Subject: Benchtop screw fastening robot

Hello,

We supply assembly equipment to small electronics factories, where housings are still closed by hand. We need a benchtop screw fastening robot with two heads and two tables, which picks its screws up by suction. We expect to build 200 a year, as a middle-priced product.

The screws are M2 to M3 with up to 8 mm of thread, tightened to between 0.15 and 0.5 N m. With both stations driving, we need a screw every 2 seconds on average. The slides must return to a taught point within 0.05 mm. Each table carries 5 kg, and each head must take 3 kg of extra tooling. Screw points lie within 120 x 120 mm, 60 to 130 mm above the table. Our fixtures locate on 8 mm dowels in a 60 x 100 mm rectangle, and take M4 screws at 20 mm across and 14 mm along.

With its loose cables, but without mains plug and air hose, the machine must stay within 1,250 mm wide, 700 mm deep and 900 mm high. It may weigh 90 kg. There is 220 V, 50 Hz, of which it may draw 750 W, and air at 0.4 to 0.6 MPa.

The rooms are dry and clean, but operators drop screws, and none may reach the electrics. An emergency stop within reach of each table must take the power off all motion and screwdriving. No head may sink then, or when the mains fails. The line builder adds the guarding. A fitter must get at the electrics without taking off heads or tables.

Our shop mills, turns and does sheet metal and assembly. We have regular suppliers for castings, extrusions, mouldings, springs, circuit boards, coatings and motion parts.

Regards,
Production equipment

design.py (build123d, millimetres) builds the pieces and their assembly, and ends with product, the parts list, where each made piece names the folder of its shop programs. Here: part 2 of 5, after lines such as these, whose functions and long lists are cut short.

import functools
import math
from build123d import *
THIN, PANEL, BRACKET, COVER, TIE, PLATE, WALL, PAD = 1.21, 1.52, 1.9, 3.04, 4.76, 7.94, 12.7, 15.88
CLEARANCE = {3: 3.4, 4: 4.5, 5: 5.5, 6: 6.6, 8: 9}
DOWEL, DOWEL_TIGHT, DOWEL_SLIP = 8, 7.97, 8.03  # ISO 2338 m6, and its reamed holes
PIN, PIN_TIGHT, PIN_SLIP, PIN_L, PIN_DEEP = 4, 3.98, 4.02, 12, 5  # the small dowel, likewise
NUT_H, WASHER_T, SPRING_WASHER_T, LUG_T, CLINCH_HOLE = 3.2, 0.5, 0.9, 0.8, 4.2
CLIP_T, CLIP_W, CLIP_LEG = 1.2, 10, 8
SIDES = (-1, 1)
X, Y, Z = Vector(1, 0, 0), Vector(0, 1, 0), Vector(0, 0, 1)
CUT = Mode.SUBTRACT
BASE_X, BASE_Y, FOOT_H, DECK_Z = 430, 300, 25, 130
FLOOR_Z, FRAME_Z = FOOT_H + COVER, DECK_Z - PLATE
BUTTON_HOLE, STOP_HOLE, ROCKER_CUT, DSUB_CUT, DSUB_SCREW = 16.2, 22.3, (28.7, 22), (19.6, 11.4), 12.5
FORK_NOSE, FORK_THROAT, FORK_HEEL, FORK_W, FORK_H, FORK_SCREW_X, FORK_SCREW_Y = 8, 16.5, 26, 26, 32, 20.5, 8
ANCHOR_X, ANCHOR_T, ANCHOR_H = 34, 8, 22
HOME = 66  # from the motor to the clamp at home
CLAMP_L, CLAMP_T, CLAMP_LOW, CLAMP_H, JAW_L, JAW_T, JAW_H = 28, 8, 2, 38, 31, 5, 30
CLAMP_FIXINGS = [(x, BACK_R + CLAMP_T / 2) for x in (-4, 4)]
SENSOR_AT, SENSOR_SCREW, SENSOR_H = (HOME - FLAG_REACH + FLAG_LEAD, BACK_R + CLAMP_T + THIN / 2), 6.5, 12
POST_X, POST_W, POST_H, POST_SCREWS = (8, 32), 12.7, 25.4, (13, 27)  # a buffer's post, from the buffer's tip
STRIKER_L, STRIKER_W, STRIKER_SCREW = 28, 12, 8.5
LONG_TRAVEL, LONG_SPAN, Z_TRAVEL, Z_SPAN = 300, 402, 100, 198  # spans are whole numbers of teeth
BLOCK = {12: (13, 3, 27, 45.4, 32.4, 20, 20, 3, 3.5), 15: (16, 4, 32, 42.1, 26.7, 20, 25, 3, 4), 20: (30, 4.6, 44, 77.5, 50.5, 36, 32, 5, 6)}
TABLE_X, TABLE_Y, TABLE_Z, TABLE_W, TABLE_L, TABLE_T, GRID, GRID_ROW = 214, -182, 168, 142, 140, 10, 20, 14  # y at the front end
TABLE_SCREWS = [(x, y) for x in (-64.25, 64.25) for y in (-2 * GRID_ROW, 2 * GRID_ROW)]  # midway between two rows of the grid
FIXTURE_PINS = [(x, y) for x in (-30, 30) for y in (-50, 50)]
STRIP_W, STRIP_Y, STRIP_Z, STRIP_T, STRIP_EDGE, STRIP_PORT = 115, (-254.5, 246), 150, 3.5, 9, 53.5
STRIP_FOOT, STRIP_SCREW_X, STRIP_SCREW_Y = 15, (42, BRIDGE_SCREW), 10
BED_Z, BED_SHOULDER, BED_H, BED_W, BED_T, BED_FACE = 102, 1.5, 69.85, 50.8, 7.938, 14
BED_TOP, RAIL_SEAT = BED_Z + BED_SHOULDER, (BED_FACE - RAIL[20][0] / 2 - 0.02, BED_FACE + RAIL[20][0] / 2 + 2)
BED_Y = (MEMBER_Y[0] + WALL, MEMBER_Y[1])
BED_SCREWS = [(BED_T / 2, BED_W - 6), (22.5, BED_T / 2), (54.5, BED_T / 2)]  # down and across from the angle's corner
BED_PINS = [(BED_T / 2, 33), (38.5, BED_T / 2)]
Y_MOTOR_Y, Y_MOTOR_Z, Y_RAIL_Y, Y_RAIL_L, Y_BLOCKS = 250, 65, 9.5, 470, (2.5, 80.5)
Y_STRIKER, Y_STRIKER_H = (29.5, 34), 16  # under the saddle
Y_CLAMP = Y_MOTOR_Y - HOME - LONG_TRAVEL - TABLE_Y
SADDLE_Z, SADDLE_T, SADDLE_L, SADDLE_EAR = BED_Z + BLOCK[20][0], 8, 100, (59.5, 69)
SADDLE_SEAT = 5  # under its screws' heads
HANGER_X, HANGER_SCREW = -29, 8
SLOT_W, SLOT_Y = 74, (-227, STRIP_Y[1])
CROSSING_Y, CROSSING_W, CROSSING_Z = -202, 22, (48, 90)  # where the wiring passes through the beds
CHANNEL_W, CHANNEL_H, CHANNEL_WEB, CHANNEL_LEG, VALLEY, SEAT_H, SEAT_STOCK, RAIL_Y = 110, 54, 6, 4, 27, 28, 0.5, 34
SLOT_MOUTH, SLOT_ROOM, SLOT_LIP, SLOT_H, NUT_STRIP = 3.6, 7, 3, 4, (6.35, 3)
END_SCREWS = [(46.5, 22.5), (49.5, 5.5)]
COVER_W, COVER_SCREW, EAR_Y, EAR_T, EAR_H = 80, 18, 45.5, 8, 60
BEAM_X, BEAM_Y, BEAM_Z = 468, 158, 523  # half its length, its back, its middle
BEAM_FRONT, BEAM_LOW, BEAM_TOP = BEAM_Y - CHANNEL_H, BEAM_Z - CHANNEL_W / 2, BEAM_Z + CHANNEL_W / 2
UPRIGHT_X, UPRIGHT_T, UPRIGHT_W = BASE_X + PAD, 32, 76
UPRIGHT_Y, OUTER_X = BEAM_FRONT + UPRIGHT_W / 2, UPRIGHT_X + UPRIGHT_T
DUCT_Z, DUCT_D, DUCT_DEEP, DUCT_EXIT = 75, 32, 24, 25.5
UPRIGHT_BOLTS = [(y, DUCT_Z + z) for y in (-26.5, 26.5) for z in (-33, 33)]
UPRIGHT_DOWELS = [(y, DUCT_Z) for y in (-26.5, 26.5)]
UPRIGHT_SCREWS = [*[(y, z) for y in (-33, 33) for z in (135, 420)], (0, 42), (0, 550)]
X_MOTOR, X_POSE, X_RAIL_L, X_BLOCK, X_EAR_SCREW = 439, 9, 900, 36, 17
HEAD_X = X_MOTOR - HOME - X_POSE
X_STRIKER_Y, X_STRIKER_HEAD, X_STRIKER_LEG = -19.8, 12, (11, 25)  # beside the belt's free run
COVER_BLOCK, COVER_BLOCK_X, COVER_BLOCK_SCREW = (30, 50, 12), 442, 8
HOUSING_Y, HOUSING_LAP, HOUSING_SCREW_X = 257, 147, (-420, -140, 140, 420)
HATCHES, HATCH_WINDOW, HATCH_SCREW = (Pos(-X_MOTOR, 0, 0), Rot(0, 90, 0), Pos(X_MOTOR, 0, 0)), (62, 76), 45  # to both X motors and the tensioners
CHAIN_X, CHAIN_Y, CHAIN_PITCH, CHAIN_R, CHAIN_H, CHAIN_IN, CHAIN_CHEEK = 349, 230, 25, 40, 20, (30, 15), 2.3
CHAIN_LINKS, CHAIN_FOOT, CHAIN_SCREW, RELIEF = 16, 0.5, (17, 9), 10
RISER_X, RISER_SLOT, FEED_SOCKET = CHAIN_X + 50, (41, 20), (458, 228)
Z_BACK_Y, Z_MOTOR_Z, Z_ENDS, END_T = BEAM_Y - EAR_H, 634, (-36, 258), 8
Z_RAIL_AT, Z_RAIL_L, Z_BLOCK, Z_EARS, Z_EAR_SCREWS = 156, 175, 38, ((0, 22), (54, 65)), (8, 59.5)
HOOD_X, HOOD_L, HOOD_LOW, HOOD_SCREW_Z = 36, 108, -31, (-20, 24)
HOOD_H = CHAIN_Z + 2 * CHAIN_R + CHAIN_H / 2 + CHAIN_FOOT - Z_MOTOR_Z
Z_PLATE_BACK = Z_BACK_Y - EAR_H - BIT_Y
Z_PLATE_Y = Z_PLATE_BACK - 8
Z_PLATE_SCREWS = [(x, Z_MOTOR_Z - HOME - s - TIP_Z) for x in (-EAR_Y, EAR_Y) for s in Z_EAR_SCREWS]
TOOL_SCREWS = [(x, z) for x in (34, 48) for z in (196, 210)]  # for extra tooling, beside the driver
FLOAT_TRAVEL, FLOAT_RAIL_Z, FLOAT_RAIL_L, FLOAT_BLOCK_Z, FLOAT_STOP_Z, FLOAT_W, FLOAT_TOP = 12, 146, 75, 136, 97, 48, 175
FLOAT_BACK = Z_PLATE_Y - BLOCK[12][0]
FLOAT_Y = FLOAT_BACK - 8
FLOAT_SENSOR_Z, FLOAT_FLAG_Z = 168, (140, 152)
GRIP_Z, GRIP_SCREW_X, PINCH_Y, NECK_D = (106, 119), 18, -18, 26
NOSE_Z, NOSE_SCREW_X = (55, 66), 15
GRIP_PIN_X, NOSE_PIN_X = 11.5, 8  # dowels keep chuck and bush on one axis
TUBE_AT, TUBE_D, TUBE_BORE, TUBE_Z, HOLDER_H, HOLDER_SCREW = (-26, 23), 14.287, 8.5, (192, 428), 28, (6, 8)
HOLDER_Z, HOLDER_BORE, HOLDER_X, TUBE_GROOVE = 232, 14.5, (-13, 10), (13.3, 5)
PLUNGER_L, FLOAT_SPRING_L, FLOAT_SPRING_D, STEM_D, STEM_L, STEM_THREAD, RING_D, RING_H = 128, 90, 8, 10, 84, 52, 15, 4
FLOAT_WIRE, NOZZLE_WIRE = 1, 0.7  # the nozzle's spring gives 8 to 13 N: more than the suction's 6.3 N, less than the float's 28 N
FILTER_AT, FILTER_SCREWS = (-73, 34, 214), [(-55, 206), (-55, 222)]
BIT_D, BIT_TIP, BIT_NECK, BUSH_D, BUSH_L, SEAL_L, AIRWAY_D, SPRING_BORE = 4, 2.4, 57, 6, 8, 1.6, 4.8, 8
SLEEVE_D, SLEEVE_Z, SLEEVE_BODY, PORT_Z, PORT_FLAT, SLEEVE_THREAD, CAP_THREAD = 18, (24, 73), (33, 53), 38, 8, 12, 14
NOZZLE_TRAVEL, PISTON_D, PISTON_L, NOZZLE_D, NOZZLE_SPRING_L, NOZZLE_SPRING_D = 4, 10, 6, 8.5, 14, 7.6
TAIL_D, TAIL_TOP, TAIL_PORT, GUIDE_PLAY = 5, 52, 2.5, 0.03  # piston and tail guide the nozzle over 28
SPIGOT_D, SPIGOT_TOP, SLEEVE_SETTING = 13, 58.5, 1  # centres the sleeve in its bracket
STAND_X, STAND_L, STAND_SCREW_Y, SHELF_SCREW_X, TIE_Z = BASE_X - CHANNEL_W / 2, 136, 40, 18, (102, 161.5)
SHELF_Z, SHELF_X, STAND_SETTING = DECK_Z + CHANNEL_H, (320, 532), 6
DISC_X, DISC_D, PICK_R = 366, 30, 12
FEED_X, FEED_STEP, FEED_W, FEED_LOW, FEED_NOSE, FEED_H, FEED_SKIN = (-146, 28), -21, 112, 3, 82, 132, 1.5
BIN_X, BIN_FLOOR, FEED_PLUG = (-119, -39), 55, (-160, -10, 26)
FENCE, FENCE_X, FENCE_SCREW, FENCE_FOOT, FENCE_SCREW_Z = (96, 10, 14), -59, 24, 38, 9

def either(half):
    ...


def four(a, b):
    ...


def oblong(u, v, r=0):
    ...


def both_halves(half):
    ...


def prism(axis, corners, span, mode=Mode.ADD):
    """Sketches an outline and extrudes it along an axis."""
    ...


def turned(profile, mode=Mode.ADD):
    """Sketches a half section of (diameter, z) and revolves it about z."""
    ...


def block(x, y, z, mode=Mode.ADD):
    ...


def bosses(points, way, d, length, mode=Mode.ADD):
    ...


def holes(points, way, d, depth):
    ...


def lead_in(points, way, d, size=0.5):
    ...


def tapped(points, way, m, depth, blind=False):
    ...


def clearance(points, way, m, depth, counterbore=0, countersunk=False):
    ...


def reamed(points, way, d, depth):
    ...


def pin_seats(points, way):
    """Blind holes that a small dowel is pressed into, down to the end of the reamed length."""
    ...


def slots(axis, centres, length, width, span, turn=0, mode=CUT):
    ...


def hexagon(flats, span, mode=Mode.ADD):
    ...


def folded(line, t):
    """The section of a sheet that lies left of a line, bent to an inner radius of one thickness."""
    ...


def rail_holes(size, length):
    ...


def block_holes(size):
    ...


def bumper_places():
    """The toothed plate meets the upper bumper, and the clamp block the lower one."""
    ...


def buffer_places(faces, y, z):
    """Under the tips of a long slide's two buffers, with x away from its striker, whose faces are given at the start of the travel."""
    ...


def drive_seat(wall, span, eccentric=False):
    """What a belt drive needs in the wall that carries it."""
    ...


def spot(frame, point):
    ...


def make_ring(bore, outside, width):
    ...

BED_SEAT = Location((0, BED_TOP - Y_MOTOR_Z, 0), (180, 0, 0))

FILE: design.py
Y_BUFFERS = buffer_places([TABLE_Y + Y_STRIKER[1] + y for y in either(STRIKER_L / 2)], -Y_STRIKER[0], BED_SHOULDER)  # along the rail
BED_ENDS = (Y_MOTOR_Y - BED_Y[1], Y_MOTOR_Y - BED_Y[0])
BED_SECTION = [(0, 0), (BED_H, 0), (BED_H, BED_T), (BED_T, BED_T), (BED_T, BED_W), (0, BED_W)]
STRIP_SECTION = both_halves([(STRIP_W / 2 - 8, -STRIP_T, 2), (STRIP_W / 2 - 8, -STRIP_EDGE, 1), (STRIP_W / 2, -STRIP_EDGE, 1), (STRIP_W / 2, 0, 1.5)])


def make_y_bed():  # an angle that lies from the motor forward
    window = Y_MOTOR_Y - CROSSING_Y
    with BuildPart() as bed:
        prism("X", BED_SECTION, BED_ENDS)
        with Locations(BED_SEAT):
            drive_seat(BED_T, LONG_SPAN)
        prism("Z", oblong((window - CROSSING_W / 2, window + CROSSING_W / 2), [BED_TOP - z for z in CROSSING_Z], 7), (0, BED_T), CUT)
        block(BED_ENDS, (0, BED_SHOULDER), RAIL_SEAT, CUT)  # the rail's milled seat, with its shoulder toward the corner
        clearance([(Y_MOTOR_Y - spot(place, (x, 0, 0)).X, 0, BED_FACE + Y_STRIKER[0]) for place in Y_BUFFERS for x in POST_SCREWS], Y, 4, BED_T)
        tapped([(Y_MOTOR_Y - Y_RAIL_Y + x, 0, BED_FACE) for x in rail_holes(20, Y_RAIL_L)], Y, 5, BED_T)
        for x, way in zip(BED_ENDS, (X, -X)):
            tapped([(x, y, z) for y, z in BED_SCREWS], way, 4, 10, blind=True)
            reamed([(x, y, z) for y, z in BED_PINS], way, PIN_TIGHT, PIN_DEEP)
            lead_in([Vector(x, y, z) + way * PIN_DEEP for y, z in BED_PINS], way, 1.4, 0.9)  # the drill's point
    return bed.part


def make_y_striker():
    with BuildPart() as striker:
        block(either(STRIKER_W / 2), either(STRIKER_L / 2), (-Y_STRIKER_H, 0))
        tapped([(0, y, 0) for y in either(STRIKER_SCREW)], -Z, 4, Y_STRIKER_H)
    return striker.part


def make_hanger():  # from the saddle down to the belt clamp
    clamp_x, clamp_z = -BED_FACE - CLAMP_H, Y_MOTOR_Z + CLAMP_FIXINGS[0][1] - SADDLE_Z
    with BuildPart() as hanger:
        prism("Y", [(HANGER_X + 5.5, 0), (HANGER_X - 5.5, 0), (HANGER_X - 5.5, clamp_z + 23, 5), (clamp_x - 6, clamp_z + 23, 4), (clamp_x - 6, clamp_z - 5),
                    (clamp_x, clamp_z - 5), (clamp_x, clamp_z + 13, 5), (HANGER_X + 5.5, clamp_z + 13, 4)], either(CLAMP_L / 2))
        tapped([(HANGER_X, y, 0) for y in either(HANGER_SCREW)], -Z, 4, 10, blind=True)
        clearance([(clamp_x - 6, y, clamp_z) for y, _ in CLAMP_FIXINGS], X, 3, 6)
    return hanger.part


SADDLE_SCREWS = [(x, at + y) for at in Y_BLOCKS for y, x in block_holes(20)]
Y_STRIKER_SCREWS = [(Y_STRIKER[0], Y_STRIKER[1] + y, SADDLE_T) for y in either(STRIKER_SCREW)]


def make_saddle():
    inner, outer = SADDLE_EAR
    with BuildPart() as saddle:
        prism("Z", both_halves([(outer, -SADDLE_L / 2), (outer, SADDLE_L / 2), (36, SADDLE_L / 2, 7), (36, Y_BLOCKS[1] + 26, 4)]), (0, SADDLE_T))  # its tail
        for side in SIDES:
            block((side * inner, side * outer), either(SADDLE_L / 2), (0, TABLE_Z - TABLE_T - SADDLE_Z))
        clearance([(x, y, SADDLE_T) for x, y in SADDLE_SCREWS], -Z, 5, SADDLE_T, SADDLE_T - SADDLE_SEAT)
        clearance([(HANGER_X, Y_CLAMP + y, SADDLE_T) for y in either(HANGER_SCREW)], -Z, 4, SADDLE_T, SADDLE_T - SADDLE_SEAT)
        clearance(Y_STRIKER_SCREWS, -Z, 4, SADDLE_T, countersunk=True)
        tapped([(x, y, TABLE_Z - TABLE_T - SADDLE_Z) for x, y in TABLE_SCREWS], -Z, 4, 12, blind=True)
    return saddle.part


def make_table():
    with BuildPart() as table:
        with BuildSketch():
            RectangleRounded(TABLE_W, TABLE_L, 3)
        extrude(amount=-TABLE_T)
        with GridLocations(GRID, GRID_ROW, 7, 10):
            Hole(2)  # M4 grid for fixtures
        clearance([(x, y, 0) for x, y in TABLE_SCREWS], -Z, 4, TABLE_T, countersunk=True)
        reamed([(x, y, 0) for x, y in FIXTURE_PINS], -Z, DOWEL, TABLE_T)
    return table.part


def make_cover_strip():
    length = STRIP_Y[1] - STRIP_Y[0]
    with BuildPart() as strip:
        prism("X", STRIP_SECTION, (0, length))
        for x, way in ((0, X), (length, -X)):
            tapped([(x, y, -STRIP_EDGE / 2) for y in either(STRIP_PORT)], way, 3, 8, blind=True)
    return strip.part


def strip_bracket(foot, screw):
    high = STRIP_Z - DECK_Z
    prism("X", folded([(-STRIP_FOOT, 0), (0, 0), (0, high)], BRACKET), either(foot / 2))
    block(either(STRIP_W / 2), (-BRACKET, 0), (6, high))
    clearance([(x, 0, high - STRIP_EDGE / 2) for x in either(STRIP_PORT)], -Y, 3, BRACKET)
    clearance([(x, -STRIP_SCREW_Y, 0) for x in either(screw)], Z, 4, BRACKET)


def make_strip_bracket():
    with BuildPart() as bracket:
        strip_bracket(STRIP_W, STRIP_SCREW_X[0])
    return bracket.part


def make_rear_bracket():  # its foot leaves the deck plates free
    with BuildPart() as bracket:
        strip_bracket(SLOT_W - 4, STRIP_SCREW_X[1])
    return bracket.part


# ================================================================ channel pieces and gantry
def channel_section():
    """The extrusion's outline and its two voids, across and up from its back."""
    half, top, lip = CHANNEL_W / 2, SEAT_H + SEAT_STOCK, SEAT_H - SLOT_LIP
    t_slot = [(SLOT_MOUTH / 2, top), (SLOT_MOUTH / 2, lip), (SLOT_ROOM / 2, lip), (SLOT_ROOM / 2, lip - SLOT_H, 0.5)]
    rim = both_halves([(half, 0, 1), (half, CHANNEL_H, 0.8), (half - CHANNEL_LEG, CHANNEL_H, 0.8), (half - CHANNEL_LEG, top, 1),
                       *[(RAIL_Y + p[0], *p[1:]) for p in both_halves(t_slot)], (VALLEY, top), (VALLEY, CHANNEL_WEB, 0.5)])
    void = [(32, 6, 1.5), (43, 6, 1.5), (45, 12, 1.5), (51, 12, 1.5), (51, 17, 1.5), (32, 17, 1.5)]
    return rim, [[(side * u, v, r) for u, v, r in void] for side in SIDES]


def channel(span, rail=0):
    """A length of the extrusion; with a rail size, its seats and shoulders are milled."""
    rim, voids = channel_section()
    prism("X", rim, span)
    for side, void in zip(SIDES, voids):
        prism("X", void, span, CUT)
        if rail:
            block(span, (side * VALLEY, side * (RAIL_Y + rail / 2 + 0.02)), (SEAT_H, SEAT_H + SEAT_STOCK), CUT)


BEAM_SEATS = [Location((side * X_MOTOR, 0, CHANNEL_WEB), (0, 0, 90 + side * 90)) for side in SIDES]
X_BUFFERS = buffer_places((HOME + STRIKER_L / 2 - X_STRIKER_LEG[0], HOME + STRIKER_L / 2), X_STRIKER_Y, 0)


def make_beam():
    with BuildPart() as beam:
        channel(either(BEAM_X), 15)
        with Locations(*BEAM_SEATS):
            drive_seat(CHANNEL_WEB, LONG_SPAN, eccentric=True)
            clearance([spot(place, (x, 0, 0)) for place in X_BUFFERS for x in POST_SCREWS], -Z, 4, CHANNEL_WEB)
        clearance([(0, y, 0) for y in either(FORK_SCREW_Y)], Z, 4, CHANNEL_WEB)
        for side in SIDES:
            tapped([(side * BEAM_X, way * y, z) for way in SIDES for y, z in END_SCREWS], X * -side, 5, 18, blind=True)
            tapped([(x, side * CHANNEL_W / 2, END_SCREWS[1][1]) for x in HOUSING_SCREW_X], Y * -side, 4, 8, blind=True)
    return beam.part


Z_SEAT = Pos(0, 0, CHANNEL_WEB)
Z_MOUNT = [(Z_MOTOR_Z - BEAM_Z + x, y) for x, y in four(EAR_Y, X_EAR_SCREW)]


def make_z_housing():
    with BuildPart() as housing:
        channel(Z_ENDS, 12)
        with Locations(Z_SEAT):
            drive_seat(CHANNEL_WEB, Z_SPAN)
            tapped([(x, y, 0) for x, y in bumper_places()], -Z, 3, CHANNEL_WEB)
        clearance([(x, y, CHANNEL_WEB) for x, y in Z_MOUNT], -Z, 4, CHANNEL_WEB, countersunk=True)
        holes([(Z_MOTOR_Z - BEAM_Z + side * x, y, 0) for side in SIDES for y, x in CLAMP_FIXINGS], Z, 6.5, CHANNEL_WEB)  # to the screws of the X belt's clamp
        tapped([(-z, y, 0) for z in HOOD_SCREW_Z for y in either(END_SCREWS[1][0])], Z, 4, 8, blind=True)
        for x, way in zip(Z_ENDS, (X, -X)):
            tapped([(x, y, END_SCREWS[0][1]) for y in either(END_SCREWS[0][0])], way, 5, 12, blind=True)
    return housing.part


def make_stand():
    with BuildPart() as stand:
        channel(either(STAND_L / 2))
        tapped([(x, y, 0) for x, y in four(STAND_SCREW_Y, SHELF_SCREW_X)], Z, 4, CHANNEL_WEB)
        tapped([(x, CHANNEL_W / 2, SHELF_Z - TIE_Z[1]) for x in either(STAND_SCREW_Y)], -Y, 5, 10, blind=True)
    return stand.part


def nut_strip(size, length):
    wide, thick = NUT_STRIP
    Box(length, wide, thick)
    tapped([(x, 0, thick / 2) for x in rail_holes(size, length)[::2]], -Z, 3, thick)


def make_x_nut_strip():
    with BuildPart() as strip:
        nut_strip(15, X_RAIL_L)
    return strip.part


def make_z_nut_strip():
    with BuildPart() as strip:
        nut_strip(12, Z_RAIL_L)
    return strip.part


X_CARRIAGE_Z, X_CARRIAGE_T = SEAT_H + BLOCK[15][0], 7
X_BLOCK_SCREWS = [(x + dx, y + dy) for x, y in four(X_BLOCK, RAIL_Y) for dx, dy in block_holes(15)]
X_STRIKER_SCREWS = [(x, X_STRIKER_Y, X_CARRIAGE_T) for x in either(STRIKER_SCREW)]


def make_x_carriage():
    high = EAR_H - X_CARRIAGE_Z
    with BuildPart() as carriage:
        prism("Z", oblong(either(CHANNEL_W / 2), either(EAR_Y + EAR_T / 2), 3), (0, X_CARRIAGE_T))
        for y in either(EAR_Y):
            block(either(X_EAR_SCREW + 5), (y - EAR_T / 2, y + EAR_T / 2), (0, high))
        clearance([(x, y, 0) for x, y in X_BLOCK_SCREWS + CLAMP_FIXINGS], Z, 3, X_CARRIAGE_T)
        clearance(X_STRIKER_SCREWS, -Z, 4, X_CARRIAGE_T, countersunk=True)
        tapped([(x, y, high) for x, y in four(X_EAR_SCREW, EAR_Y)], -Z, 4, high)
    return carriage.part


def make_x_striker():
    end, (thick, deep) = STRIKER_L / 2, X_STRIKER_LEG
    with BuildPart() as striker:
        prism("Y", [(-end, 0), (end, 0), (end, -deep), (end - thick, -deep), (end - thick, -X_STRIKER_HEAD, 2.5), (-end, -X_STRIKER_HEAD)], either(STRIKER_W / 2))
        tapped([(-STRIKER_SCREW, 0, 0)], -Z, 4, X_STRIKER_HEAD)
        tapped([(STRIKER_SCREW, 0, 0)], -Z, 4, X_STRIKER_HEAD - 1, blind=True)
    return striker.part


def make_cover_post():  # keeps the middle of the beam's cover off the carriages
    with BuildPart() as post:
        block(either(ANCHOR_T / 2), either(FORK_W / 2), (CHANNEL_WEB, CHANNEL_H))
        tapped([(0, y, CHANNEL_WEB) for y in either(FORK_SCREW_Y)], Z, 4, 12, blind=True)
    return post.part


Z_CARRIAGE_Z, Z_CARRIAGE_T = SEAT_H + BLOCK[12][0], 9
Z_BLOCK_SCREWS = [(Z_BLOCK + dx, y + dy) for y in either(RAIL_Y) for dx, dy in block_holes(12)]


def make_z_carriage():
    high, half = EAR_H - Z_CARRIAGE_Z, EAR_Y + EAR_T / 2
    with BuildPart() as carriage:
        block((-10, Z_EARS[1][1]), either(half), (0, Z_CARRIAGE_T))
        for ear in Z_EARS:
            for y in either(EAR_Y):
                block(ear, (y - EAR_T / 2, y + EAR_T / 2), (0, high))
        block((-10, CLAMP_L / 2 + 0.1), either(half), (0, CHANNEL_WEB + CLAMP_H - Z_CARRIAGE_Z), CUT)  # the belt clamp's seat
        clearance([(x, y, 0) for x, y in Z_BLOCK_SCREWS + CLAMP_FIXINGS], Z, 3, Z_CARRIAGE_T)
        tapped([(x, y, high) for x in Z_EAR_SCREWS for y in either(EAR_Y)], -Z, 4, high)
    return carriage.part


BEAM_COVER_SCREWS = [(side * x, y) for side in SIDES for x in (COVER_BLOCK_X, (BEAM_X + OUTER_X) / 2) for y in either(COVER_SCREW)]
Z_COVER_SCREWS = [(x, y) for x in (Z_ENDS[0] - END_T / 2, Z_ENDS[1] + END_T / 2) for y in either(30)]


def make_beam_cover():
    with BuildPart() as cover:
        prism("Z", oblong(either(OUTER_X), either(COVER_W / 2), 1.5), (0, COVER))
        clearance([(x, y, 0) for x, y in BEAM_COVER_SCREWS], Z, 4, COVER)
    return cover.part


def make_z_cover():
    with BuildPart() as cover:
        prism("Z", oblong((Z_ENDS[0] - END_T, Z_ENDS[1] + END_T), either(COVER_W / 2), 1.5), (0, COVER))
        clearance([(x, y, 0) for x, y in Z_COVER_SCREWS], Z, 3, COVER)
    return cover.part


def make_cover_block():
    long, wide, thick = COVER_BLOCK
    with BuildPart() as part:
        block((-long, 0), either(wide / 2), (-thick, 0))
        tapped([(COVER_BLOCK_X - BEAM_X, y, 0) for y in either(COVER_SCREW)], -Z, 4, thick)
        tapped([(0, y, -thick / 2) for y in either(COVER_BLOCK_SCREW)], -X, 4, 9, blind=True)
    return part.part


def make_end_plate():
    with BuildPart() as plate:
        prism("X", oblong(either(CHANNEL_W / 2), (0, CHANNEL_H), 1), (0, END_T))
        clearance([(END_T, y, END_SCREWS[0][1]) for y in either(END_SCREWS[0][0])], -X, 5, END_T, 5.2)
        tapped([(END_T / 2, y, CHANNEL_H) for _, y in Z_COVER_SCREWS[:2]], -Z, 3, 7, blind=True)
        holes([(END_T, -SENSOR_AT[1], CHANNEL_WEB + 4)], -X, 5.5, END_T)  # the home sensor's lead
    return plate.part


BEAM_BOLTS = [(BEAM_Y - v - UPRIGHT_Y, BEAM_Z + way * u) for way in SIDES for u, v in END_SCREWS]
BLOCK_BOLTS = [(COVER_BLOCK[2] / 2 - UPRIGHT_W / 2, BEAM_Z + z) for z in either(COVER_BLOCK_SCREW)]


def make_right_upright():
    half, neck, cheek = UPRIGHT_W / 2, DUCT_D / 2 + 1, OUTER_X - BEAM_X
    with BuildPart() as upright:
        block((0, UPRIGHT_T), either(half), (FLOOR_Z, BEAM_TOP))
        block((0, UPRIGHT_T - cheek), either(half), (BEAM_LOW, BEAM_TOP), CUT)  # the beam's shoulder
        prism("X", [(-neck, DUCT_Z - neck - 2, 8), (neck, DUCT_Z - neck - 2, 8), (neck, 125, 8), (half - 10, 145, 8), (half - 10, 428, 8), (DUCT_EXIT + 8.5, 440, 8),
                    (DUCT_EXIT + 8.5, 500, 7), (DUCT_EXIT - 8.5, 500, 7), (DUCT_EXIT - 8.5, 450, 8), (10 - half, 425, 8), (10 - half, 145, 8), (-neck, 125, 8)],
              (UPRIGHT_T - DUCT_DEEP, UPRIGHT_T), CUT)  # cable duct
        holes([(0, 0, DUCT_Z)], X, DUCT_D, UPRIGHT_T)
        clearance([(UPRIGHT_T, y, z) for y, z in UPRIGHT_BOLTS], -X, 8, UPRIGHT_T, 9)
        reamed([(0, y, z) for y, z in UPRIGHT_DOWELS], X, DOWEL_SLIP, UPRIGHT_T)
        clearance([(UPRIGHT_T, y, z) for y, z in BEAM_BOLTS], -X, 5, cheek, 5.2)
        clearance([(UPRIGHT_T, y, z) for y, z in BLOCK_BOLTS], -X, 4, cheek, 5.2)
        tapped([(UPRIGHT_T, y, z) for y, z in UPRIGHT_SCREWS], -X, 3, 6, blind=True)
        tapped([(UPRIGHT_T - cheek / 2, -half, BEAM_Z + z) for z in either(COVER_SCREW)], Y, 4, 9, blind=True)
    return upright.part


def make_left_upright():
    right = make_right_upright()
    with BuildPart() as upright:
        mirror(right, about=Plane.YZ)
    return upright.part


def make_upright_pad():
    with BuildPart() as pad:
        block(either(PAD / 2), either(UPRIGHT_W / 2), (FLOOR_Z, FRAME_Z))
        holes([(-PAD / 2, 0, DUCT_Z)], X, DUCT_D, PAD)
        clearance([(-PAD / 2, y, z) for y, z in UPRIGHT_BOLTS + UPRIGHT_DOWELS], X, 8, PAD)
    return pad.part


def make_upright_cover():
    with BuildPart() as cover:
        prism("X", oblong(either(UPRIGHT_W / 2), (FLOOR_Z, BEAM_TOP), 1.5), either(THIN / 2))
        clearance([(-THIN / 2, y, z) for y, z in UPRIGHT_SCREWS], X, 3, THIN)
    return cover.part


def make_beam_housing():  # covers the X motors and carries the chains; about the middle of the beam's back
    half, deep, lap, long = CHANNEL_W / 2 + THIN, HOUSING_Y - BEAM_Y, HOUSING_LAP - BEAM_Y, OUTER_X - THIN
    behind = UPRIGHT_W - CHANNEL_H + 0.5
    with BuildPart() as housing:
        prism("X", folded([(lap, -half), (deep, -half), (deep, half), (lap, half)], THIN), either(long - 1))
        prism("Z", folded([(OUTER_X + THIN, behind), (OUTER_X + THIN, deep), (-OUTER_X - THIN, deep), (-OUTER_X - THIN, behind)], THIN), either(half - 2 * THIN - 1))
        for side in SIDES:
            block((side * (BEAM_X - 0.5), side * long), (lap, behind), (half - THIN, half), CUT)
            block((side * (UPRIGHT_X - 0.5), side * long), (lap, behind), (-half, THIN - half), CUT)
        slots("Z", [(x, CHAIN_Y - BEAM_Y) for x in either(RISER_X)], *RISER_SLOT, (half - THIN, half), 90)
        holes([(x, FEED_SOCKET[1] - BEAM_Y, -half) for x in either(FEED_SOCKET[0])], Z, BUTTON_HOLE, THIN)  # GX16
        for hatch in HATCHES:
            low, high = (spot(hatch, (way * HATCH_WINDOW[0] / 2, 0, way * HATCH_WINDOW[1] / 2)) for way in SIDES)
            prism("Y", oblong((low.X, high.X), (low.Z, high.Z), 3), (deep - THIN, deep), CUT)
            holes([spot(hatch, (0, deep, z)) for z in either(HATCH_SCREW)], -Y, CLINCH_HOLE, THIN)
        clearance([(x, -END_SCREWS[1][1], -half) for x in HOUSING_SCREW_X], Z, 4, 2 * half)
        clearance([(x, CHAIN_Y - BEAM_Y + y, half) for x, y in four(CHAIN_X + CHAIN_SCREW[0], CHAIN_SCREW[1])], -Z, 3, THIN)
    return housing.part


def make_hatch():
    with BuildPart() as hatch:
        prism("Y", oblong(either(HATCH_WINDOW[0] / 2 + 5), either(HATCH_SCREW + 6), 4), (0, THIN))
        clearance([(0, 0, z) for z in either(HATCH_SCREW)], Y, 3, THIN)
    return hatch.part


def make_lead_bush():
    with BuildPart() as bush:
        turned([(3, -END_T), (5, -END_T), (5.5, 1 - END_T), (5.5, 0), (8, 0), (8, 1.5), (3, 1.5)])
    return bush.part


def make_grommet():
    long, wide = RISER_SLOT
    with BuildPart() as grommet:
        slots("Z", [(0, 0)], long, wide, (0, THIN), 90, Mode.ADD)
        for lip in ((-1.2, 0), (THIN, THIN + 1.2)):
            slots("Z", [(0, 0)], long + 2, wide + 2, lip, 90, Mode.ADD)
        slots("Z", [(0, 0)], long - 3, wide - 3, either(3), 90)
    return grommet.part


def make_motor_hood():  # roofs the Z motor and carries the chain's end; about the motor's face
    top, flat = HOOD_H + BRACKET, HOOD_X - 2 * BRACKET
    with BuildPart() as hood:
        prism("Y", folded([(HOOD_X, HOOD_LOW), (HOOD_X, top), (-HOOD_X, top), (-HOOD_X, HOOD_LOW)], BRACKET), (3 * BRACKET, HOOD_L))
        prism("X", [(18, HOOD_LOW), (HOOD_L, HOOD_LOW), (HOOD_L, HOOD_H - 10), (38, 28, 12)], either(HOOD_X), CUT)  # the motor's plugs lie open
        prism("Z", both_halves([(flat - 1, HOOD_L), (flat - 1, CHAIN_Y - Z_BACK_Y + 20, 4)]), (HOOD_H, top))
        foot = folded([(CHANNEL_W / 2, BRACKET), (HOOD_X, BRACKET), (HOOD_X, 10)], BRACKET)
        for side in SIDES:
            prism("Z", [(side * x, y, r) for x, y, r in foot], (HOOD_LOW, -Z_ENDS[0]))
        clearance([(x, 0, z) for x in either(END_SCREWS[1][0]) for z in HOOD_SCREW_Z], Y, 4, BRACKET)
        clearance([(x, CHAIN_Y - Z_BACK_Y + y, top) for x, y in four(CHAIN_X + CHAIN_PITCH + CHAIN_SCREW[0] - HEAD_X, CHAIN_SCREW[1])], -Z, 3, BRACKET)
    return hood.part


def chain_cheeks(x, way, length, outer):
    """A link's two cheeks round the pin at x: the outer ones have the eyes, the inner ones the pins."""
    near = CHAIN_IN[0] / 2 + outer * (CHAIN_CHEEK + 0.2)
    for side in SIDES:
        block((x, x + way * length), (side * near, side * (near + CHAIN_CHEEK)), either(CHAIN_H / 2))
        bosses([(x, side * near, 0)], Y * side, CHAIN_H, CHAIN_CHEEK)
        bosses([(x, side * near, 0)], Y * side, 6.4 if outer else 6, 2 * CHAIN_CHEEK, CUT if outer else Mode.ADD)


def make_chain_link():
    free = CHAIN_H / 2 + 0.3
    with BuildPart() as link:
        block((free, CHAIN_PITCH - free), either(CHAIN_IN[0] / 2 + 2 * CHAIN_CHEEK), either(CHAIN_H / 2))
        block((free, CHAIN_PITCH - 4), either(CHAIN_IN[0] / 2), either(CHAIN_H / 2))
        block((0, CHAIN_PITCH), either(CHAIN_IN[0] / 2), either(CHAIN_IN[1] / 2), CUT)
        chain_cheeks(0, 1, CHAIN_PITCH - free, True)
        chain_cheeks(CHAIN_PITCH, -1, CHAIN_PITCH - free, False)
    return link.part


def make_chain_end(moving):
    """An end bracket: it lies behind its pin, with its foot below (fixed) or above (moving)."""
    way, wide = 1 if moving else -1, CHAIN_IN[0] / 2 + moving * (CHAIN_CHEEK + 0.2)
    foot = way * (CHAIN_H / 2 + CHAIN_FOOT)
    with BuildPart() as end:
        chain_cheeks(0, -1, CHAIN_PITCH, moving)
        block((-CHAIN_PITCH, -CHAIN_H / 2 - 1), either(wide), (foot - way * 5.5, foot))
        block((-CHAIN_PITCH, RELIEF - CHAIN_PITCH), either(wide), either(CHAIN_H / 2))
        block((-CHAIN_PITCH, RELIEF - CHAIN_PITCH), either(CHAIN_IN[0] / 2), either(RELIEF / 2), CUT)  # for the strain relief
        tapped([(-CHAIN_SCREW[0], y, foot) for y in either(CHAIN_SCREW[1])], Z * -way, 3, 5.5)
    return end.part


# ================================================================ heads
FLOAT_SENSOR_X = FLOAT_W / 2 + THIN / 2
LEAD_CLIP_Z, LEAD_CLIP_D = 222, 3
HOLDER_SCREWS = [(TUBE_AT[0] + x, HOLDER_Z + z) for x, z in four(*HOLDER_SCREW)]
FLOAT_SCREWS = [(x, sum(GRIP_Z) / 2) for x in either(GRIP_SCREW_X)] + [(x, sum(NOSE_Z) / 2) for x in either(NOSE_SCREW_X)]
GRIP_PINS, NOSE_PINS = ([(x, FLOAT_Y, sum(span) / 2) for x in either(half)] for half, span in ((GRIP_PIN_X, GRIP_Z), (NOSE_PIN_X, NOSE_Z)))


def make_z_plate():
    thick = Z_PLATE_BACK - Z_PLATE_Y
    with BuildPart() as plate:
        prism("Y", [(-25, 85, 3), (30, 85, 3), (30, 180, 7), (53, 180, 2), (53, 246, 2), (-60, 246, 2), (-60, 180, 2), (-25, 180, 7)], (Z_PLATE_Y, Z_PLATE_BACK))
        clearance([(x, Z_PLATE_Y, z) for x, z in Z_PLATE_SCREWS], Y, 4, thick, 4.2)
        clearance([(x, Z_PLATE_BACK, z) for x, z in HOLDER_SCREWS], -Y, 4, thick, 4.2)
        tapped([(0, Z_PLATE_Y, FLOAT_RAIL_Z + z) for z in rail_holes(12, FLOAT_RAIL_L)] + [(x, Z_PLATE_Y, z) for x, z in FILTER_SCREWS]
               + [(FLOAT_SENSOR_X, Z_PLATE_Y, FLOAT_SENSOR_Z + z) for z in either(SENSOR_SCREW)] + [(FLOAT_SENSOR_X + LEAD_CLIP_D / 2 + CLIP_LEG, Z_PLATE_Y, LEAD_CLIP_Z)], Y, 3, thick)
        reamed([(0, Z_PLATE_Y, FLOAT_STOP_Z)], Y, DOWEL_TIGHT, thick)
        tapped([(x, Z_PLATE_Y, z) for x, z in TOOL_SCREWS], Y, 4, thick)
    return plate.part


def make_float_plate():
    half, thick, lug = FLOAT_W / 2, FLOAT_BACK - FLOAT_Y, TUBE_AT[0] - 9
    with BuildPart() as plate:
        prism("Y", [(-half, NOSE_Z[0], 2), (half, NOSE_Z[0], 2), (half, FLOAT_TOP, 2), (lug, FLOAT_TOP, 2), (lug, FLOAT_TOP - 16, 2), (-half, FLOAT_TOP - 16, 7)], (FLOAT_Y, FLOAT_BACK))
        slots("Y", [(0, FLOAT_STOP_Z - FLOAT_TRAVEL / 2)], DOWEL + FLOAT_TRAVEL, DOWEL + 0.6, (FLOAT_Y, FLOAT_BACK), 90)  # both stops of the float
        clearance([(x, FLOAT_Y, FLOAT_BLOCK_Z + z) for z, x in block_holes(12)], Y, 3, thick, 3)
        clearance([(x, FLOAT_Y, z) for x, z in FLOAT_SCREWS], Y, 4, thick)
        reamed(GRIP_PINS + NOSE_PINS, Y, PIN_SLIP, thick)
        tapped([(*TUBE_AT, FLOAT_TOP)], -Z, 4, 10, blind=True)
        tapped([(half, FLOAT_Y + thick / 2, z) for z in FLOAT_FLAG_Z], -X, 3, 6, blind=True)
    return plate.part


def make_float_flag():
    low, high = FLOAT_FLAG_Z[0] - 4, FLOAT_SENSOR_Z - 4  # it breaks the beam after 4 mm of lift
    with BuildPart() as flag:
        prism("X", [(FLOAT_Y, low, 1), (FLOAT_BACK, low, 1), (FLOAT_BACK, high - 12, 1), (Z_PLATE_Y - 6.5, high - 12, 1), (Z_PLATE_Y - 6.5, high, 1), (FLOAT_Y, high, 1)], (0, THIN))
        clearance([(0, (FLOAT_Y + FLOAT_BACK) / 2, z) for z in FLOAT_FLAG_Z], X, 3, THIN)
    return flag.part


PINCH_X, SLIT = 12, 3.5


def make_driver_clamp():
    half, middle = FLOAT_W / 2, sum(GRIP_Z) / 2
    with BuildPart() as clamp:
        prism("Z", both_halves([(PINCH_X, PINCH_Y - 5, 1), (PINCH_X, PINCH_Y + 7, 2), (half - 2, -4, 2), (half, FLOAT_Y - 10, 2), (half, FLOAT_Y)]), GRIP_Z)
        reamed([(0, 0, GRIP_Z[1])], -Z, NECK_D, GRIP_Z[1] - GRIP_Z[0])
        block(either(SLIT / 2), (PINCH_Y - 5, 0), GRIP_Z, CUT)
        clearance([(PINCH_X, PINCH_Y, middle)], -X, 4, PINCH_X)
        tapped([(0, PINCH_Y, middle)], -X, 4, PINCH_X)
        tapped([(x, FLOAT_Y, middle) for x in either(GRIP_SCREW_X)], -Y, 4, 10, blind=True)
        pin_seats(GRIP_PINS, -Y)
    return clamp.part


def make_nozzle_bracket():
    with BuildPart() as bracket:
        prism("Z", both_halves([(11, -11, 8), (NOSE_SCREW_X + 5, FLOAT_Y - 16, 4), (NOSE_SCREW_X + 5, FLOAT_Y)]), NOSE_Z)
        tapped([(0, 0, NOSE_Z[1])], -Z, SLEEVE_THREAD, NOSE_Z[1] - NOSE_Z[0])  # M12 x 1
        reamed([(0, 0, NOSE_Z[0])], Z, SPIGOT_D, SPIGOT_TOP + SLEEVE_SETTING - NOSE_Z[0])
        pin_seats(NOSE_PINS, -Y)
        tapped([(x, FLOAT_Y, sum(NOSE_Z) / 2) for x in either(NOSE_SCREW_X)], -Y, 4, 10, blind=True)
    return bracket.part


def make_tube_holder():
    back, (left, right) = Z_PLATE_Y - TUBE_AT[1], HOLDER_X
    with BuildPart() as holder:
        prism("Z", [(left, -10, 4), (right, -10, 9), (right, back), (left, back)], either(HOLDER_H / 2))
        holes([(0, 0, HOLDER_H / 2)], -Z, HOLDER_BORE, HOLDER_H)
        tapped([(left, 0, z) for z in either(HOLDER_SCREW[1])], X, 4, -left)
        tapped([(x, back, z) for x, z in four(*HOLDER_SCREW)], -Y, 4, 7.5, blind=True)
    return holder.part


TUBE_L, TUBE_TAP, GROOVE_AT = TUBE_Z[1] - TUBE_Z[0], 45, HOLDER_Z - HOLDER_SCREW[1] - TUBE_Z[0]


def make_spring_tube():
    d, wide = TUBE_GROOVE
    with BuildPart() as tube:
        turned([(TUBE_BORE, 0), (TUBE_D - 1, 0), (TUBE_D, 0.5), (TUBE_D, TUBE_L - 0.5), (TUBE_D - 1, TUBE_L), (TUBE_BORE, TUBE_L)])
        turned(oblong((d, TUBE_D), (GROOVE_AT - wide / 2, GROOVE_AT + wide / 2)), CUT)  # the lower set screw holds it here against the spring
        tapped([(0, 0, TUBE_L)], -Z, STEM_D, TUBE_TAP)
    return tube.part


PLUNGER_D, PLUNGER_STUD = 7.938, 8

def make_plunger():
    with BuildPart() as plunger:
        turned([(0, -PLUNGER_STUD), (3, -PLUNGER_STUD), (4, 0.5 - PLUNGER_STUD), (4, -1.3), (3, -1.3), (3, 0), (PLUNGER_D, 0), (PLUNGER_D, PLUNGER_L - 0.5), (PLUNGER_D - 1, PLUNGER_L), (0, PLUNGER_L)])
        holes([(0, -PLUNGER_D / 2, 7)], Y, 3.2, PLUNGER_D)  # for a tommy bar
    return plunger.part


def make_preload_stem():
    with BuildPart() as stem:
        turned([(0, 0), (STEM_D - 2, 0), (STEM_D, 1), (STEM_D, STEM_THREAD), (STEM_D - 2, STEM_THREAD), (STEM_D - 2, STEM_THREAD + 3), (STEM_D, STEM_THREAD + 3),
                (STEM_D, STEM_L - 1), (STEM_D - 2, STEM_L), (0, STEM_L)])
    return stem.part


def make_float_spring():
    return make_ring(FLOAT_SPRING_D - 2 * FLOAT_WIRE, FLOAT_SPRING_D, FLOAT_SPRING_L)


def make_nozzle_spring():
    return make_ring(NOZZLE_SPRING_D - 2 * NOZZLE_WIRE, NOZZLE_SPRING_D, NOZZLE_SPRING_L)


def make_lock_ring():
    with BuildPart() as ring:
        turned([(STEM_D, 0), (RING_D, 0), (RING_D, RING_H - 0.5), (RING_D - 1, RING_H), (STEM_D, RING_H)])
    return ring.part


PISTON_TOP = SLEEVE_Z[0] + PISTON_L
SPRING_SEAT, BUSH_Z = PISTON_TOP + NOZZLE_SPRING_L, SLEEVE_Z[1] - BUSH_L
GUIDE_TOP = TAIL_TOP + NOZZLE_TRAVEL + 1
SPIGOT_PROFILE = [(SPIGOT_D - 0.02, SLEEVE_BODY[1]), (SPIGOT_D - 0.02, SPIGOT_TOP - 0.3), (SPIGOT_D - 0.6, SPIGOT_TOP)]


def make_vacuum_sleeve():
    (low, top), (body_low, body_top) = SLEEVE_Z, SLEEVE_BODY
    with BuildPart() as sleeve:
        turned([(0, low), (CAP_THREAD - 1.4, low), (CAP_THREAD, low + 0.7), (CAP_THREAD, body_low - 2), (CAP_THREAD - 1.4, body_low - 2), (CAP_THREAD - 1.4, body_low), (SLEEVE_D, body_low),
                (SLEEVE_D, body_top - 1), (SLEEVE_D - 2, body_top), *SPIGOT_PROFILE, (SLEEVE_THREAD - 1.4, SPIGOT_TOP), (SLEEVE_THREAD - 1.4, SPIGOT_TOP + 2), (SLEEVE_THREAD, SPIGOT_TOP + 2),
                (SLEEVE_THREAD, top - 0.7), (SLEEVE_THREAD - 1.4, top), (0, top)])
        holes([(0, 0, low)], Z, AIRWAY_D, top - low)  # the bit passes through
        reamed([(0, 0, low)], Z, PISTON_D, PISTON_L + NOZZLE_TRAVEL)
        holes([(0, 0, low)], Z, SPRING_BORE, SPRING_SEAT - low)
        holes([(0, 0, low)], Z, TAIL_D, GUIDE_TOP - low)
        reamed([(0, 0, top)], -Z, BUSH_D, BUSH_L + SEAL_L)
        for side in SIDES:
            block(either(SLEEVE_D / 2), (side * PORT_FLAT, side * SLEEVE_D), SLEEVE_BODY, CUT)  # spanner flats
        tapped([(0, -PORT_FLAT, PORT_Z)], Y, 5, PORT_FLAT)  # M5 vacuum port
    return sleeve.part


BUSH_BORE = BIT_D + 0.07  # 0.13 over the bit's shank, and 0.1 once it is pressed in


def make_guide_bush():
    with BuildPart() as bush:
        turned([(0, 0), (BUSH_D - 0.4, 0), (BUSH_D + 0.03, 0.6), (BUSH_D + 0.03, BUSH_L), (0, BUSH_L)])
        holes([(0, 0, BUSH_L)], -Z, BUSH_BORE, BUSH_L)
        lead_in([(0, 0, BUSH_L)], -Z, BUSH_BORE, 0.3)
    return bush.part


CAP_FLOOR, CAP_NOSE = 7, 11


def make_nozzle_cap():
    high = SLEEVE_BODY[0] - SLEEVE_Z[0] - 0.5
    with BuildPart() as cap:
        turned([(NOZZLE_D + 0.1, -CAP_FLOOR), (CAP_NOSE, -CAP_FLOOR), (SLEEVE_D, -1), (SLEEVE_D, high), (CAP_THREAD, high), (CAP_THREAD, 2), (CAP_THREAD + 0.4, 2), (CAP_THREAD + 0.4, 0), (NOZZLE_D + 0.1, 0)])
    return cap.part


NOZZLE_PROFILE = [(5.8, 0), (NOZZLE_D, 14), (NOZZLE_D, SLEEVE_Z[0])]
TAIL_PROFILE = [(TAIL_D - 0.8, TAIL_TOP), (TAIL_D - GUIDE_PLAY, TAIL_TOP - 0.7), (TAIL_D - GUIDE_PLAY, PISTON_TOP), (PISTON_D - GUIDE_PLAY, PISTON_TOP), (PISTON_D - GUIDE_PLAY, SLEEVE_Z[0])]
NOZZLE_BORE, HEAD_POCKET, POCKET_LEAD = 3.4, (4.1, 1.4), 0.4  # for an M2 pan head; the nozzle is changed with the screw


def make_nozzle():
    with BuildPart() as nozzle:
        turned([(0, 0), *NOZZLE_PROFILE, *reversed(TAIL_PROFILE), (0, TAIL_TOP)])
        Hole(NOZZLE_BORE / 2)
        holes([(0, -TAIL_D / 2, PORT_Z)], Y, TAIL_PORT, TAIL_D)
        holes([(0, 0, 0)], Z, *HEAD_POCKET)
        lead_in([(0, 0, 0)], Z, HEAD_POCKET[0], POCKET_LEAD)
    return nozzle.part


# Width and depth of the screwdriver's shell, at even steps from its lower end
SHELL = [(34, 34), (35, 35), (35.5, 35.5), (36, 36), (36.5, 36.5), (37.5, 37), (41, 38.5), (46, 41), (47, 42), (44.5, 41), (41, 39), (37, 37)]
SHELL_Z, SHELL_STEP, CHUCK_Z, BOOT_AT, BOOT_L, BOOT_TIP = 126, 17, 77, (7, 2), 46, 10
SHELL_TOP = SHELL_Z + SHELL_STEP * (len(SHELL) - 1)
EYE_X, EYE_W, EYE_H, EYE_T = -7, 12, 9, 6  # for its hanging bail


def make_driver_shell():
    with BuildPart() as shell:
        for k, (wide, deep) in enumerate(SHELL):
            with BuildSketch(Plane.XY.offset(SHELL_Z + k * SHELL_STEP)):
                RectangleRounded(wide, deep, 0.44 * deep)
        loft()
        fillet(shell.edges().group_by(Axis.Z)[-1], 2.5)
        prism("Y", oblong(either(10), (258, 275), 2), (-25, -18), CUT)  # the reversing switch's window
        prism("Y", oblong(either(9), (279, 305), 2), (-25, -17.8), CUT)  # recess for the rating plate
        block((-30, -15), either(6), (196, 254), CUT)  # the lever's bed
        prism("X", both_halves([(EYE_W / 2, SHELL_TOP), (EYE_W / 2, SHELL_TOP + EYE_H, 5)]), (EYE_X - EYE_T / 2, EYE_X + EYE_T / 2))
        holes([(EYE_X - EYE_T / 2, 0, SHELL_TOP + EYE_H / 2)], X, 3, EYE_T)
    return shell.part


def make_driver_trim():
    with BuildPart() as trim:
        turned([(10.1, CHUCK_Z + 7), (18, CHUCK_Z + 7), (25, CHUCK_Z + 13), (25, GRIP_Z[0] - 2), (NECK_D, GRIP_Z[0] - 1), (NECK_D, GRIP_Z[1]), (35, GRIP_Z[1]),
                (35, SHELL_Z), (0, SHELL_Z), (0, GRIP_Z[0]), (10.1, GRIP_Z[0])])  # torque nut, neck and ring
        with PolarLocations(13, 10):
            holes([(0, 0, CHUCK_Z + 7)], Z, 3, 18)
        with PolarLocations(18.5, 10):
            holes([(0, 0, GRIP_Z[1])], Z, 4, SHELL_Z - GRIP_Z[1])  # the ring's flutes
        prism("Y", oblong(either(10), (258, 275), 2), (-21.5, -18))
        block((-6, 1), (-23.5, -21.5), (263, 270))
        prism("Y", [(-15, 196), (-27, 196, 3), (-27, 238, 8), (-24, 254, 2), (-15, 254)], either(6))  # start lever
        with Locations((*BOOT_AT, SHELL_TOP)):
            Cone(8, BOOT_TIP / 2, BOOT_L, align=(Align.CENTER, Align.CENTER, Align.MIN))  # cable boot
    return trim.part


def make_driver_chuck():
    with BuildPart() as chuck:
        turned([(0, CHUCK_Z), (9, CHUCK_Z), (10, CHUCK_Z + 0.5), (10, GRIP_Z[0] - 0.1), (0, GRIP_Z[0] - 0.1)])
        holes([(0, 0, CHUCK_Z)], Z, BIT_D, 20)
        block((1.2, 3), either(3), (CHUCK_Z + 14, CHUCK_Z + 20))  # drives the bit's flat
    return chuck.part


def make_bit():
    shank = BIT_D - 0.06
    with BuildPart() as bit:
        turned([(0, 1.2), (0.6, 1.2), (BIT_TIP, 3.2), (BIT_TIP, BIT_NECK), (shank, BIT_NECK + 3), (shank, CHUCK_Z + 20), (0, CHUCK_Z + 20)])
        for x, y in four(1, 1):
            block((0.25 * x, 2 * x), (0.25 * y, 2 * y), (0, 5), CUT)  # cross tip, size 0
        block((1.17, 3), either(3), (CHUCK_Z + 13.5, CHUCK_Z + 20), CUT)
    return bit.part


def make_o_ring():
    with BuildPart() as ring:
        Torus(2.5, 0.6)
    return ring.part


def make_elbow():
    with BuildPart() as elbow:
        bosses([(0, 0, 0)], -Z, 5, 4)
        hexagon(8, (0, 3))
        bosses([(0, 0, 3)], Z, 7.6, 9)
        bosses([(-3, 0, 7.5)], X, 8.6, 17)
        holes([(0, 0, -4)], Z, 2.5, 12)
        holes([(14, 0, 7.5)], -X, 4, 15.5)
    return elbow.part


def make_vacuum_filter():
    back = Z_PLATE_Y - FILTER_AT[1]
    with BuildPart() as part:
        half = [(4, 32), (11, 32), (11, 30.5), (8, 30.5), (8, 29.5), (11, 29.5), (11, 25), (18, 22), (22, 19), (22, 16), (20, 16)]  # release collar, port and end cap
        turned([*half, *[(d, -z) for d, z in reversed(half)]])
        block((7, FILTER_SCREWS[0][0] - FILTER_AT[0] + 4), (back - 3, back), either(12))  # its holder
        clearance([(x - FILTER_AT[0], back, z - FILTER_AT[2]) for x, z in FILTER_SCREWS], -Y, 3, 3)
    return part.part


# ================================================================ presenters; about the disc's axis, the nose toward +x
FENCES = [Location((FENCE_X, -FEED_W / 2, 0)), Location((FENCE_X, FEED_W / 2, 0), (0, 0, 180)), Location((FEED_X[0], 0, 0), (0, 0, -90))]
SHELF_SCREWS = [(DISC_X - STAND_X + x, y) for x, y in four(SHELF_SCREW_X, STAND_SCREW_Y)]
FEED_OUTLINE = [(FEED_X[0], FEED_LOW, 2), (FEED_X[1], FEED_LOW, 2), (FEED_X[1], FEED_NOSE, 5), (FEED_STEP, FEED_NOSE, 2), (FEED_STEP, FEED_H, 7), (FEED_X[0], FEED_H, 7)]
FEED_IN = FEED_W / 2 - FEED_SKIN


def make_shelf():
    with BuildPart() as shelf:
        prism("Z", oblong((DISC_X - SHELF_X[1], DISC_X - SHELF_X[0]), either(STAND_L / 2), 2), (-PLATE, 0))
        clearance([(x, y, 0) for x, y in SHELF_SCREWS], -Z, 4, PLATE, 4.2)
        clearance([spot(fence, (x, -FENCE[1] / 2, -PLATE)) for fence in FENCES for x in either(FENCE_FOOT)], Z, 4, PLATE, countersunk=True)
    return shelf.part


def make_stop_bar():
    long, thick, high = FENCE
    with BuildPart() as bar:
        block(either(long / 2), (-thick, 0), (0, high))
        clearance([(x, -thick, FENCE_SCREW_Z) for x in either(FENCE_SCREW)], Y, 4, thick)
        tapped([(x, -thick / 2, 0) for x in either(FENCE_FOOT)], Z, 4, high)
    return bar.part


def make_stand_plate():
    with BuildPart() as plate:
        prism("X", oblong(either(STAND_L / 2), (TIE_Z[0] - 12, SHELF_Z - 1), 2), either(TIE / 2))
        clearance([(-TIE / 2, y, TIE_Z[1]) for y in either(STAND_SCREW_Y)], X, 5, TIE)
        slots("X", [(y, TIE_Z[0]) for y in either(STAND_SCREW_Y)], CLEARANCE[5] + STAND_SETTING, CLEARANCE[5], either(TIE / 2))  # these set the pickup point under the bit
    return plate.part


def make_presenter_body():
    with BuildPart() as body:
        prism("Y", FEED_OUTLINE, either(FEED_IN))
        prism("Y", [(FEED_X[0] + 3, 18), (FEED_X[1] - 8, 18), (FEED_X[1] - 8, FEED_NOSE - 8), (BIN_X[1] + 2, FEED_NOSE - 8), (BIN_X[1] + 2, BIN_FLOOR - 3),
                    (BIN_X[0] - 2, BIN_FLOOR - 3), (BIN_X[0] - 2, FEED_H - 5), (FEED_X[0] + 3, FEED_H - 5)], either(FEED_IN), CUT)  # room for its motors
        block((BIN_X[0] + 2, BIN_X[1] - 2), either(FEED_IN - 3), (BIN_FLOOR, FEED_H), CUT)  # the bin
        block(BIN_X, either(FEED_IN), (FEED_H - 2, FEED_H), CUT)
        block((BIN_X[1] - 2, FEED_STEP + 3), either(8), (FEED_NOSE, FEED_NOSE + 22), CUT)  # the gate
        block((FEED_X[1] - 5, FEED_X[1]), either(13), (FEED_NOSE - 40, FEED_NOSE), CUT)
        holes([(0, 0, FEED_NOSE)], -Z, 6.1, 8)
        bosses([FEED_PLUG], X, 9, FEED_X[0] - FEED_PLUG[0])  # supply plug
        bosses([(FENCE_X + x, y, 0) for x, y in four(74, 28)], Z, 12, FEED_LOW)
        for side in SIDES:
            tapped([(FENCE_X + x, side * FEED_IN, FENCE_SCREW_Z) for x in either(FENCE_SCREW)], Y * -side, 4, 8)
    return body.part


FEED_SCREWS = [(-128, 127), (-143, 106), (-143, 32), (-126, 10), (-35, 127), (-26, 106), (22, 31), (4, 10)]


def make_presenter_sides():
    with BuildPart() as sides:
        prism("Y", FEED_OUTLINE, (FEED_IN, FEED_W / 2))
        clearance([(FENCE_X + x, FEED_IN, FENCE_SCREW_Z) for x in either(FENCE_SCREW)], Y, 4, FEED_SKIN)
        mirror(about=Plane.XZ)
    return sides.part


def make_presenter_lid():
    with BuildPart() as lid:
        prism("Z", oblong(BIN_X, either(FEED_IN), 1), (FEED_H - 2, FEED_H + 1))
    return lid.part


def make_presenter_track():
    top = FEED_NOSE + 3
    with BuildPart() as track:
        prism("Z", oblong((FEED_STEP + 3, FEED_X[1] - 5), either(34), 3), (FEED_NOSE, top))  # escapement plate
        holes([(0, 0, top)], -Z, DISC_D + 0.4, 3)
        for side in SIDES:
            block((BIN_X[0] + 2, FEED_STEP + 4), (side * 1.1, side * 3.5), (FEED_NOSE, top))  # the rail that the screws hang in
            bosses([(x, side * FEED_W / 2, z) for x, z in FEED_SCREWS], Y * side, 4.6, 1)  # the case's screw heads
        block((BIN_X[1] - 10, -8), (-4, 7), (top + 2, top + 3))  # hold-down plate
        block((BIN_X[1] - 10, FEED_STEP + 5), (6, 7), (top, top + 14))
        bosses([(BIN_X[0] + 2, 0, FEED_NOSE + 8)], X, 66, 10)  # lifting drum
        bosses([(BIN_X[0] + 2, 0, FEED_NOSE + 30)], X, 5, BIN_X[1] - BIN_X[0] - 4)  # brush shaft
    return track.part


def make_presenter_fittings():
    top = FEED_NOSE + 3
    with BuildPart() as fittings:
        for y in either(22):
            prism("Z", oblong((PICK_R - 5, PICK_R + 6), (y - 4, y + 4), 1), (top, top + 9))  # light barrier across the pickup point
        bosses([(x, y, top) for x in (-12, 0) for y in either(28)], Z, 5.5, 3)
        bosses([(FEED_STEP, y, FEED_NOSE + z) for y, z in ((-18, 12), (18, 24), (-18, 24))], X, 7, 3)
        bosses([(FEED_X[1], y, 22) for y in either(20)], X, 7, 2)
        block((FEED_X[1] - 5, FEED_X[1] - 1), either(13), (FEED_NOSE - 40, FEED_NOSE - 1))
        block((BIN_X[1] - 50, BIN_X[1] - 16), either(2), (top + 3, FEED_NOSE + 27.5))  # brush
    return fittings.part


def make_presenter_disc():
    with BuildPart() as disc:
        turned([(0, -8), (6, -8), (6, 0.1), (DISC_D, 0.1), (DISC_D, 3), (0, 3)])
        with PolarLocations(PICK_R, 4):
            block((-1.1, 4), either(1.1), (0, 3), CUT)
    return disc.part


# ================================================================ controls, electrics and air
def make_push_button():
    with BuildPart() as button:
        turned([(0, 2.3), (12, 2.3, 0.5), (12, 1), (12.8, 1), (12.8, 2), (16, 2), (18, 0.6), (18, 0), (16, 0), (16, -15), (14, -15), (14, -26), (0, -26)])
        for x in either(4):
            block((x - 0.25, x + 0.25), either(1.4), (-33, -26))
    return button.part


def make_stop_body():
    with BuildPart() as body:
        turned([(0, 6), (16.2, 6), (16.2, 10), (29, 10), (32, 1), (46, 1), (46, 0), (22, 0), (22, -13), (19, -13), (19, -18), (0, -18)])
    return body.part


def make_stop_head():
    with BuildPart() as head:
        turned([(0, 6), (16, 6), (16, 14), (30, 14), (30, 21, 2), (14, 23, 12), (0, 23)])
        with PolarLocations(16, 12):
            holes([(0, 0, 14)], Z, 3.6, 9)
    return head.part


def make_stop_contacts():
    with BuildPart() as contacts:
        block(either(19), either(10), (-38, -18))
        bosses([(x, y, -38) for x, y in four(13, 5)], -Z, 5.5, 1.5)
    return contacts.part


ROCKER_TABS, ROCKER_DEEP, INLET_TABS, INLET_DEEP = [(x, y) for x in (0, 10) for y in either(5.5)], 17, [(-7, 3), (0, 7), (7, 3)], 24


def tabs(places, span, mode=Mode.ADD):  # IEC 61210, 6.3 x 0.8
    for x, y in places:
        block((x - 0.4, x + 0.4), (y - 3.15, y + 3.15), span, mode)


def make_receptacle():
    with BuildPart() as receptacle:
        prism("Z", oblong(either(2.5), either(4.6), 1), (-12, 0))
        bosses([(0, 0, -12)], -Z, 4.8, 8)
        tabs([(0, 0)], (-9, 0), CUT)
        holes([(0, 0, -8)], -Z, 3, 12)
    return receptacle.part


def make_rocker_housing():
    half = ROCKER_CUT[0] / 2 - 0.1
    with BuildPart() as housing:
        prism("Z", oblong(either(15.5), either(12.5), 1), (0, 2.2))
        block(either(half - 2), either(ROCKER_CUT[1] / 2 - 0.1), (-ROCKER_DEEP, 0))
        block(either(11.5), either(9), (-3, 2.2), CUT)
        for side in SIDES:  # snap arms
            prism("Y", [(side * x, z) for x, z in ((half - 0.8, 0), (half, 0), (half, -PANEL - 0.05), (half + 0.6, -PANEL - 0.3), (half, -9), (half - 0.8, -9))], either(4))
        tabs(ROCKER_TABS, (-ROCKER_DEEP - 9, -ROCKER_DEEP))
    return housing.part


def make_rocker():
    with BuildPart() as rocker:
        prism("Y", [(-11.3, -3), (11.3, -3), (11.3, 6, 0.5), (0, 3.6, 20), (-11.3, 2.8, 0.5)], either(8.8))
    return rocker.part


def make_dsub():
    with BuildPart() as socket:
        prism("Z", oblong(either(15.4), either(6.25), 3), (0, 1))
        prism("Z", both_halves([(7.2, -3.9, 2), (8.6, 3.9, 2)]), (0, 6))
        block(either(9.2), either(5.4), (-8, 0))
        holes([(2.77 * (k - (count - 1) / 2), y, 6) for count, y in ((5, 1.42), (4, -1.42)) for k in range(count)], -Z, 1.1, 4)
        holes([(x, 0, 0) for x in either(DSUB_SCREW)], Z, 3.1, 1)
    return socket.part


def make_jack_post():
    with BuildPart() as post:
        hexagon(4.75, (0, 4.8))
        bosses([(0, 0, 0)], -Z, 3, 6)
        holes([(0, 0, 4.8)], -Z, 2.85, 4)  # 4-40 UNC, for the plug's thumb screw
    return post.part
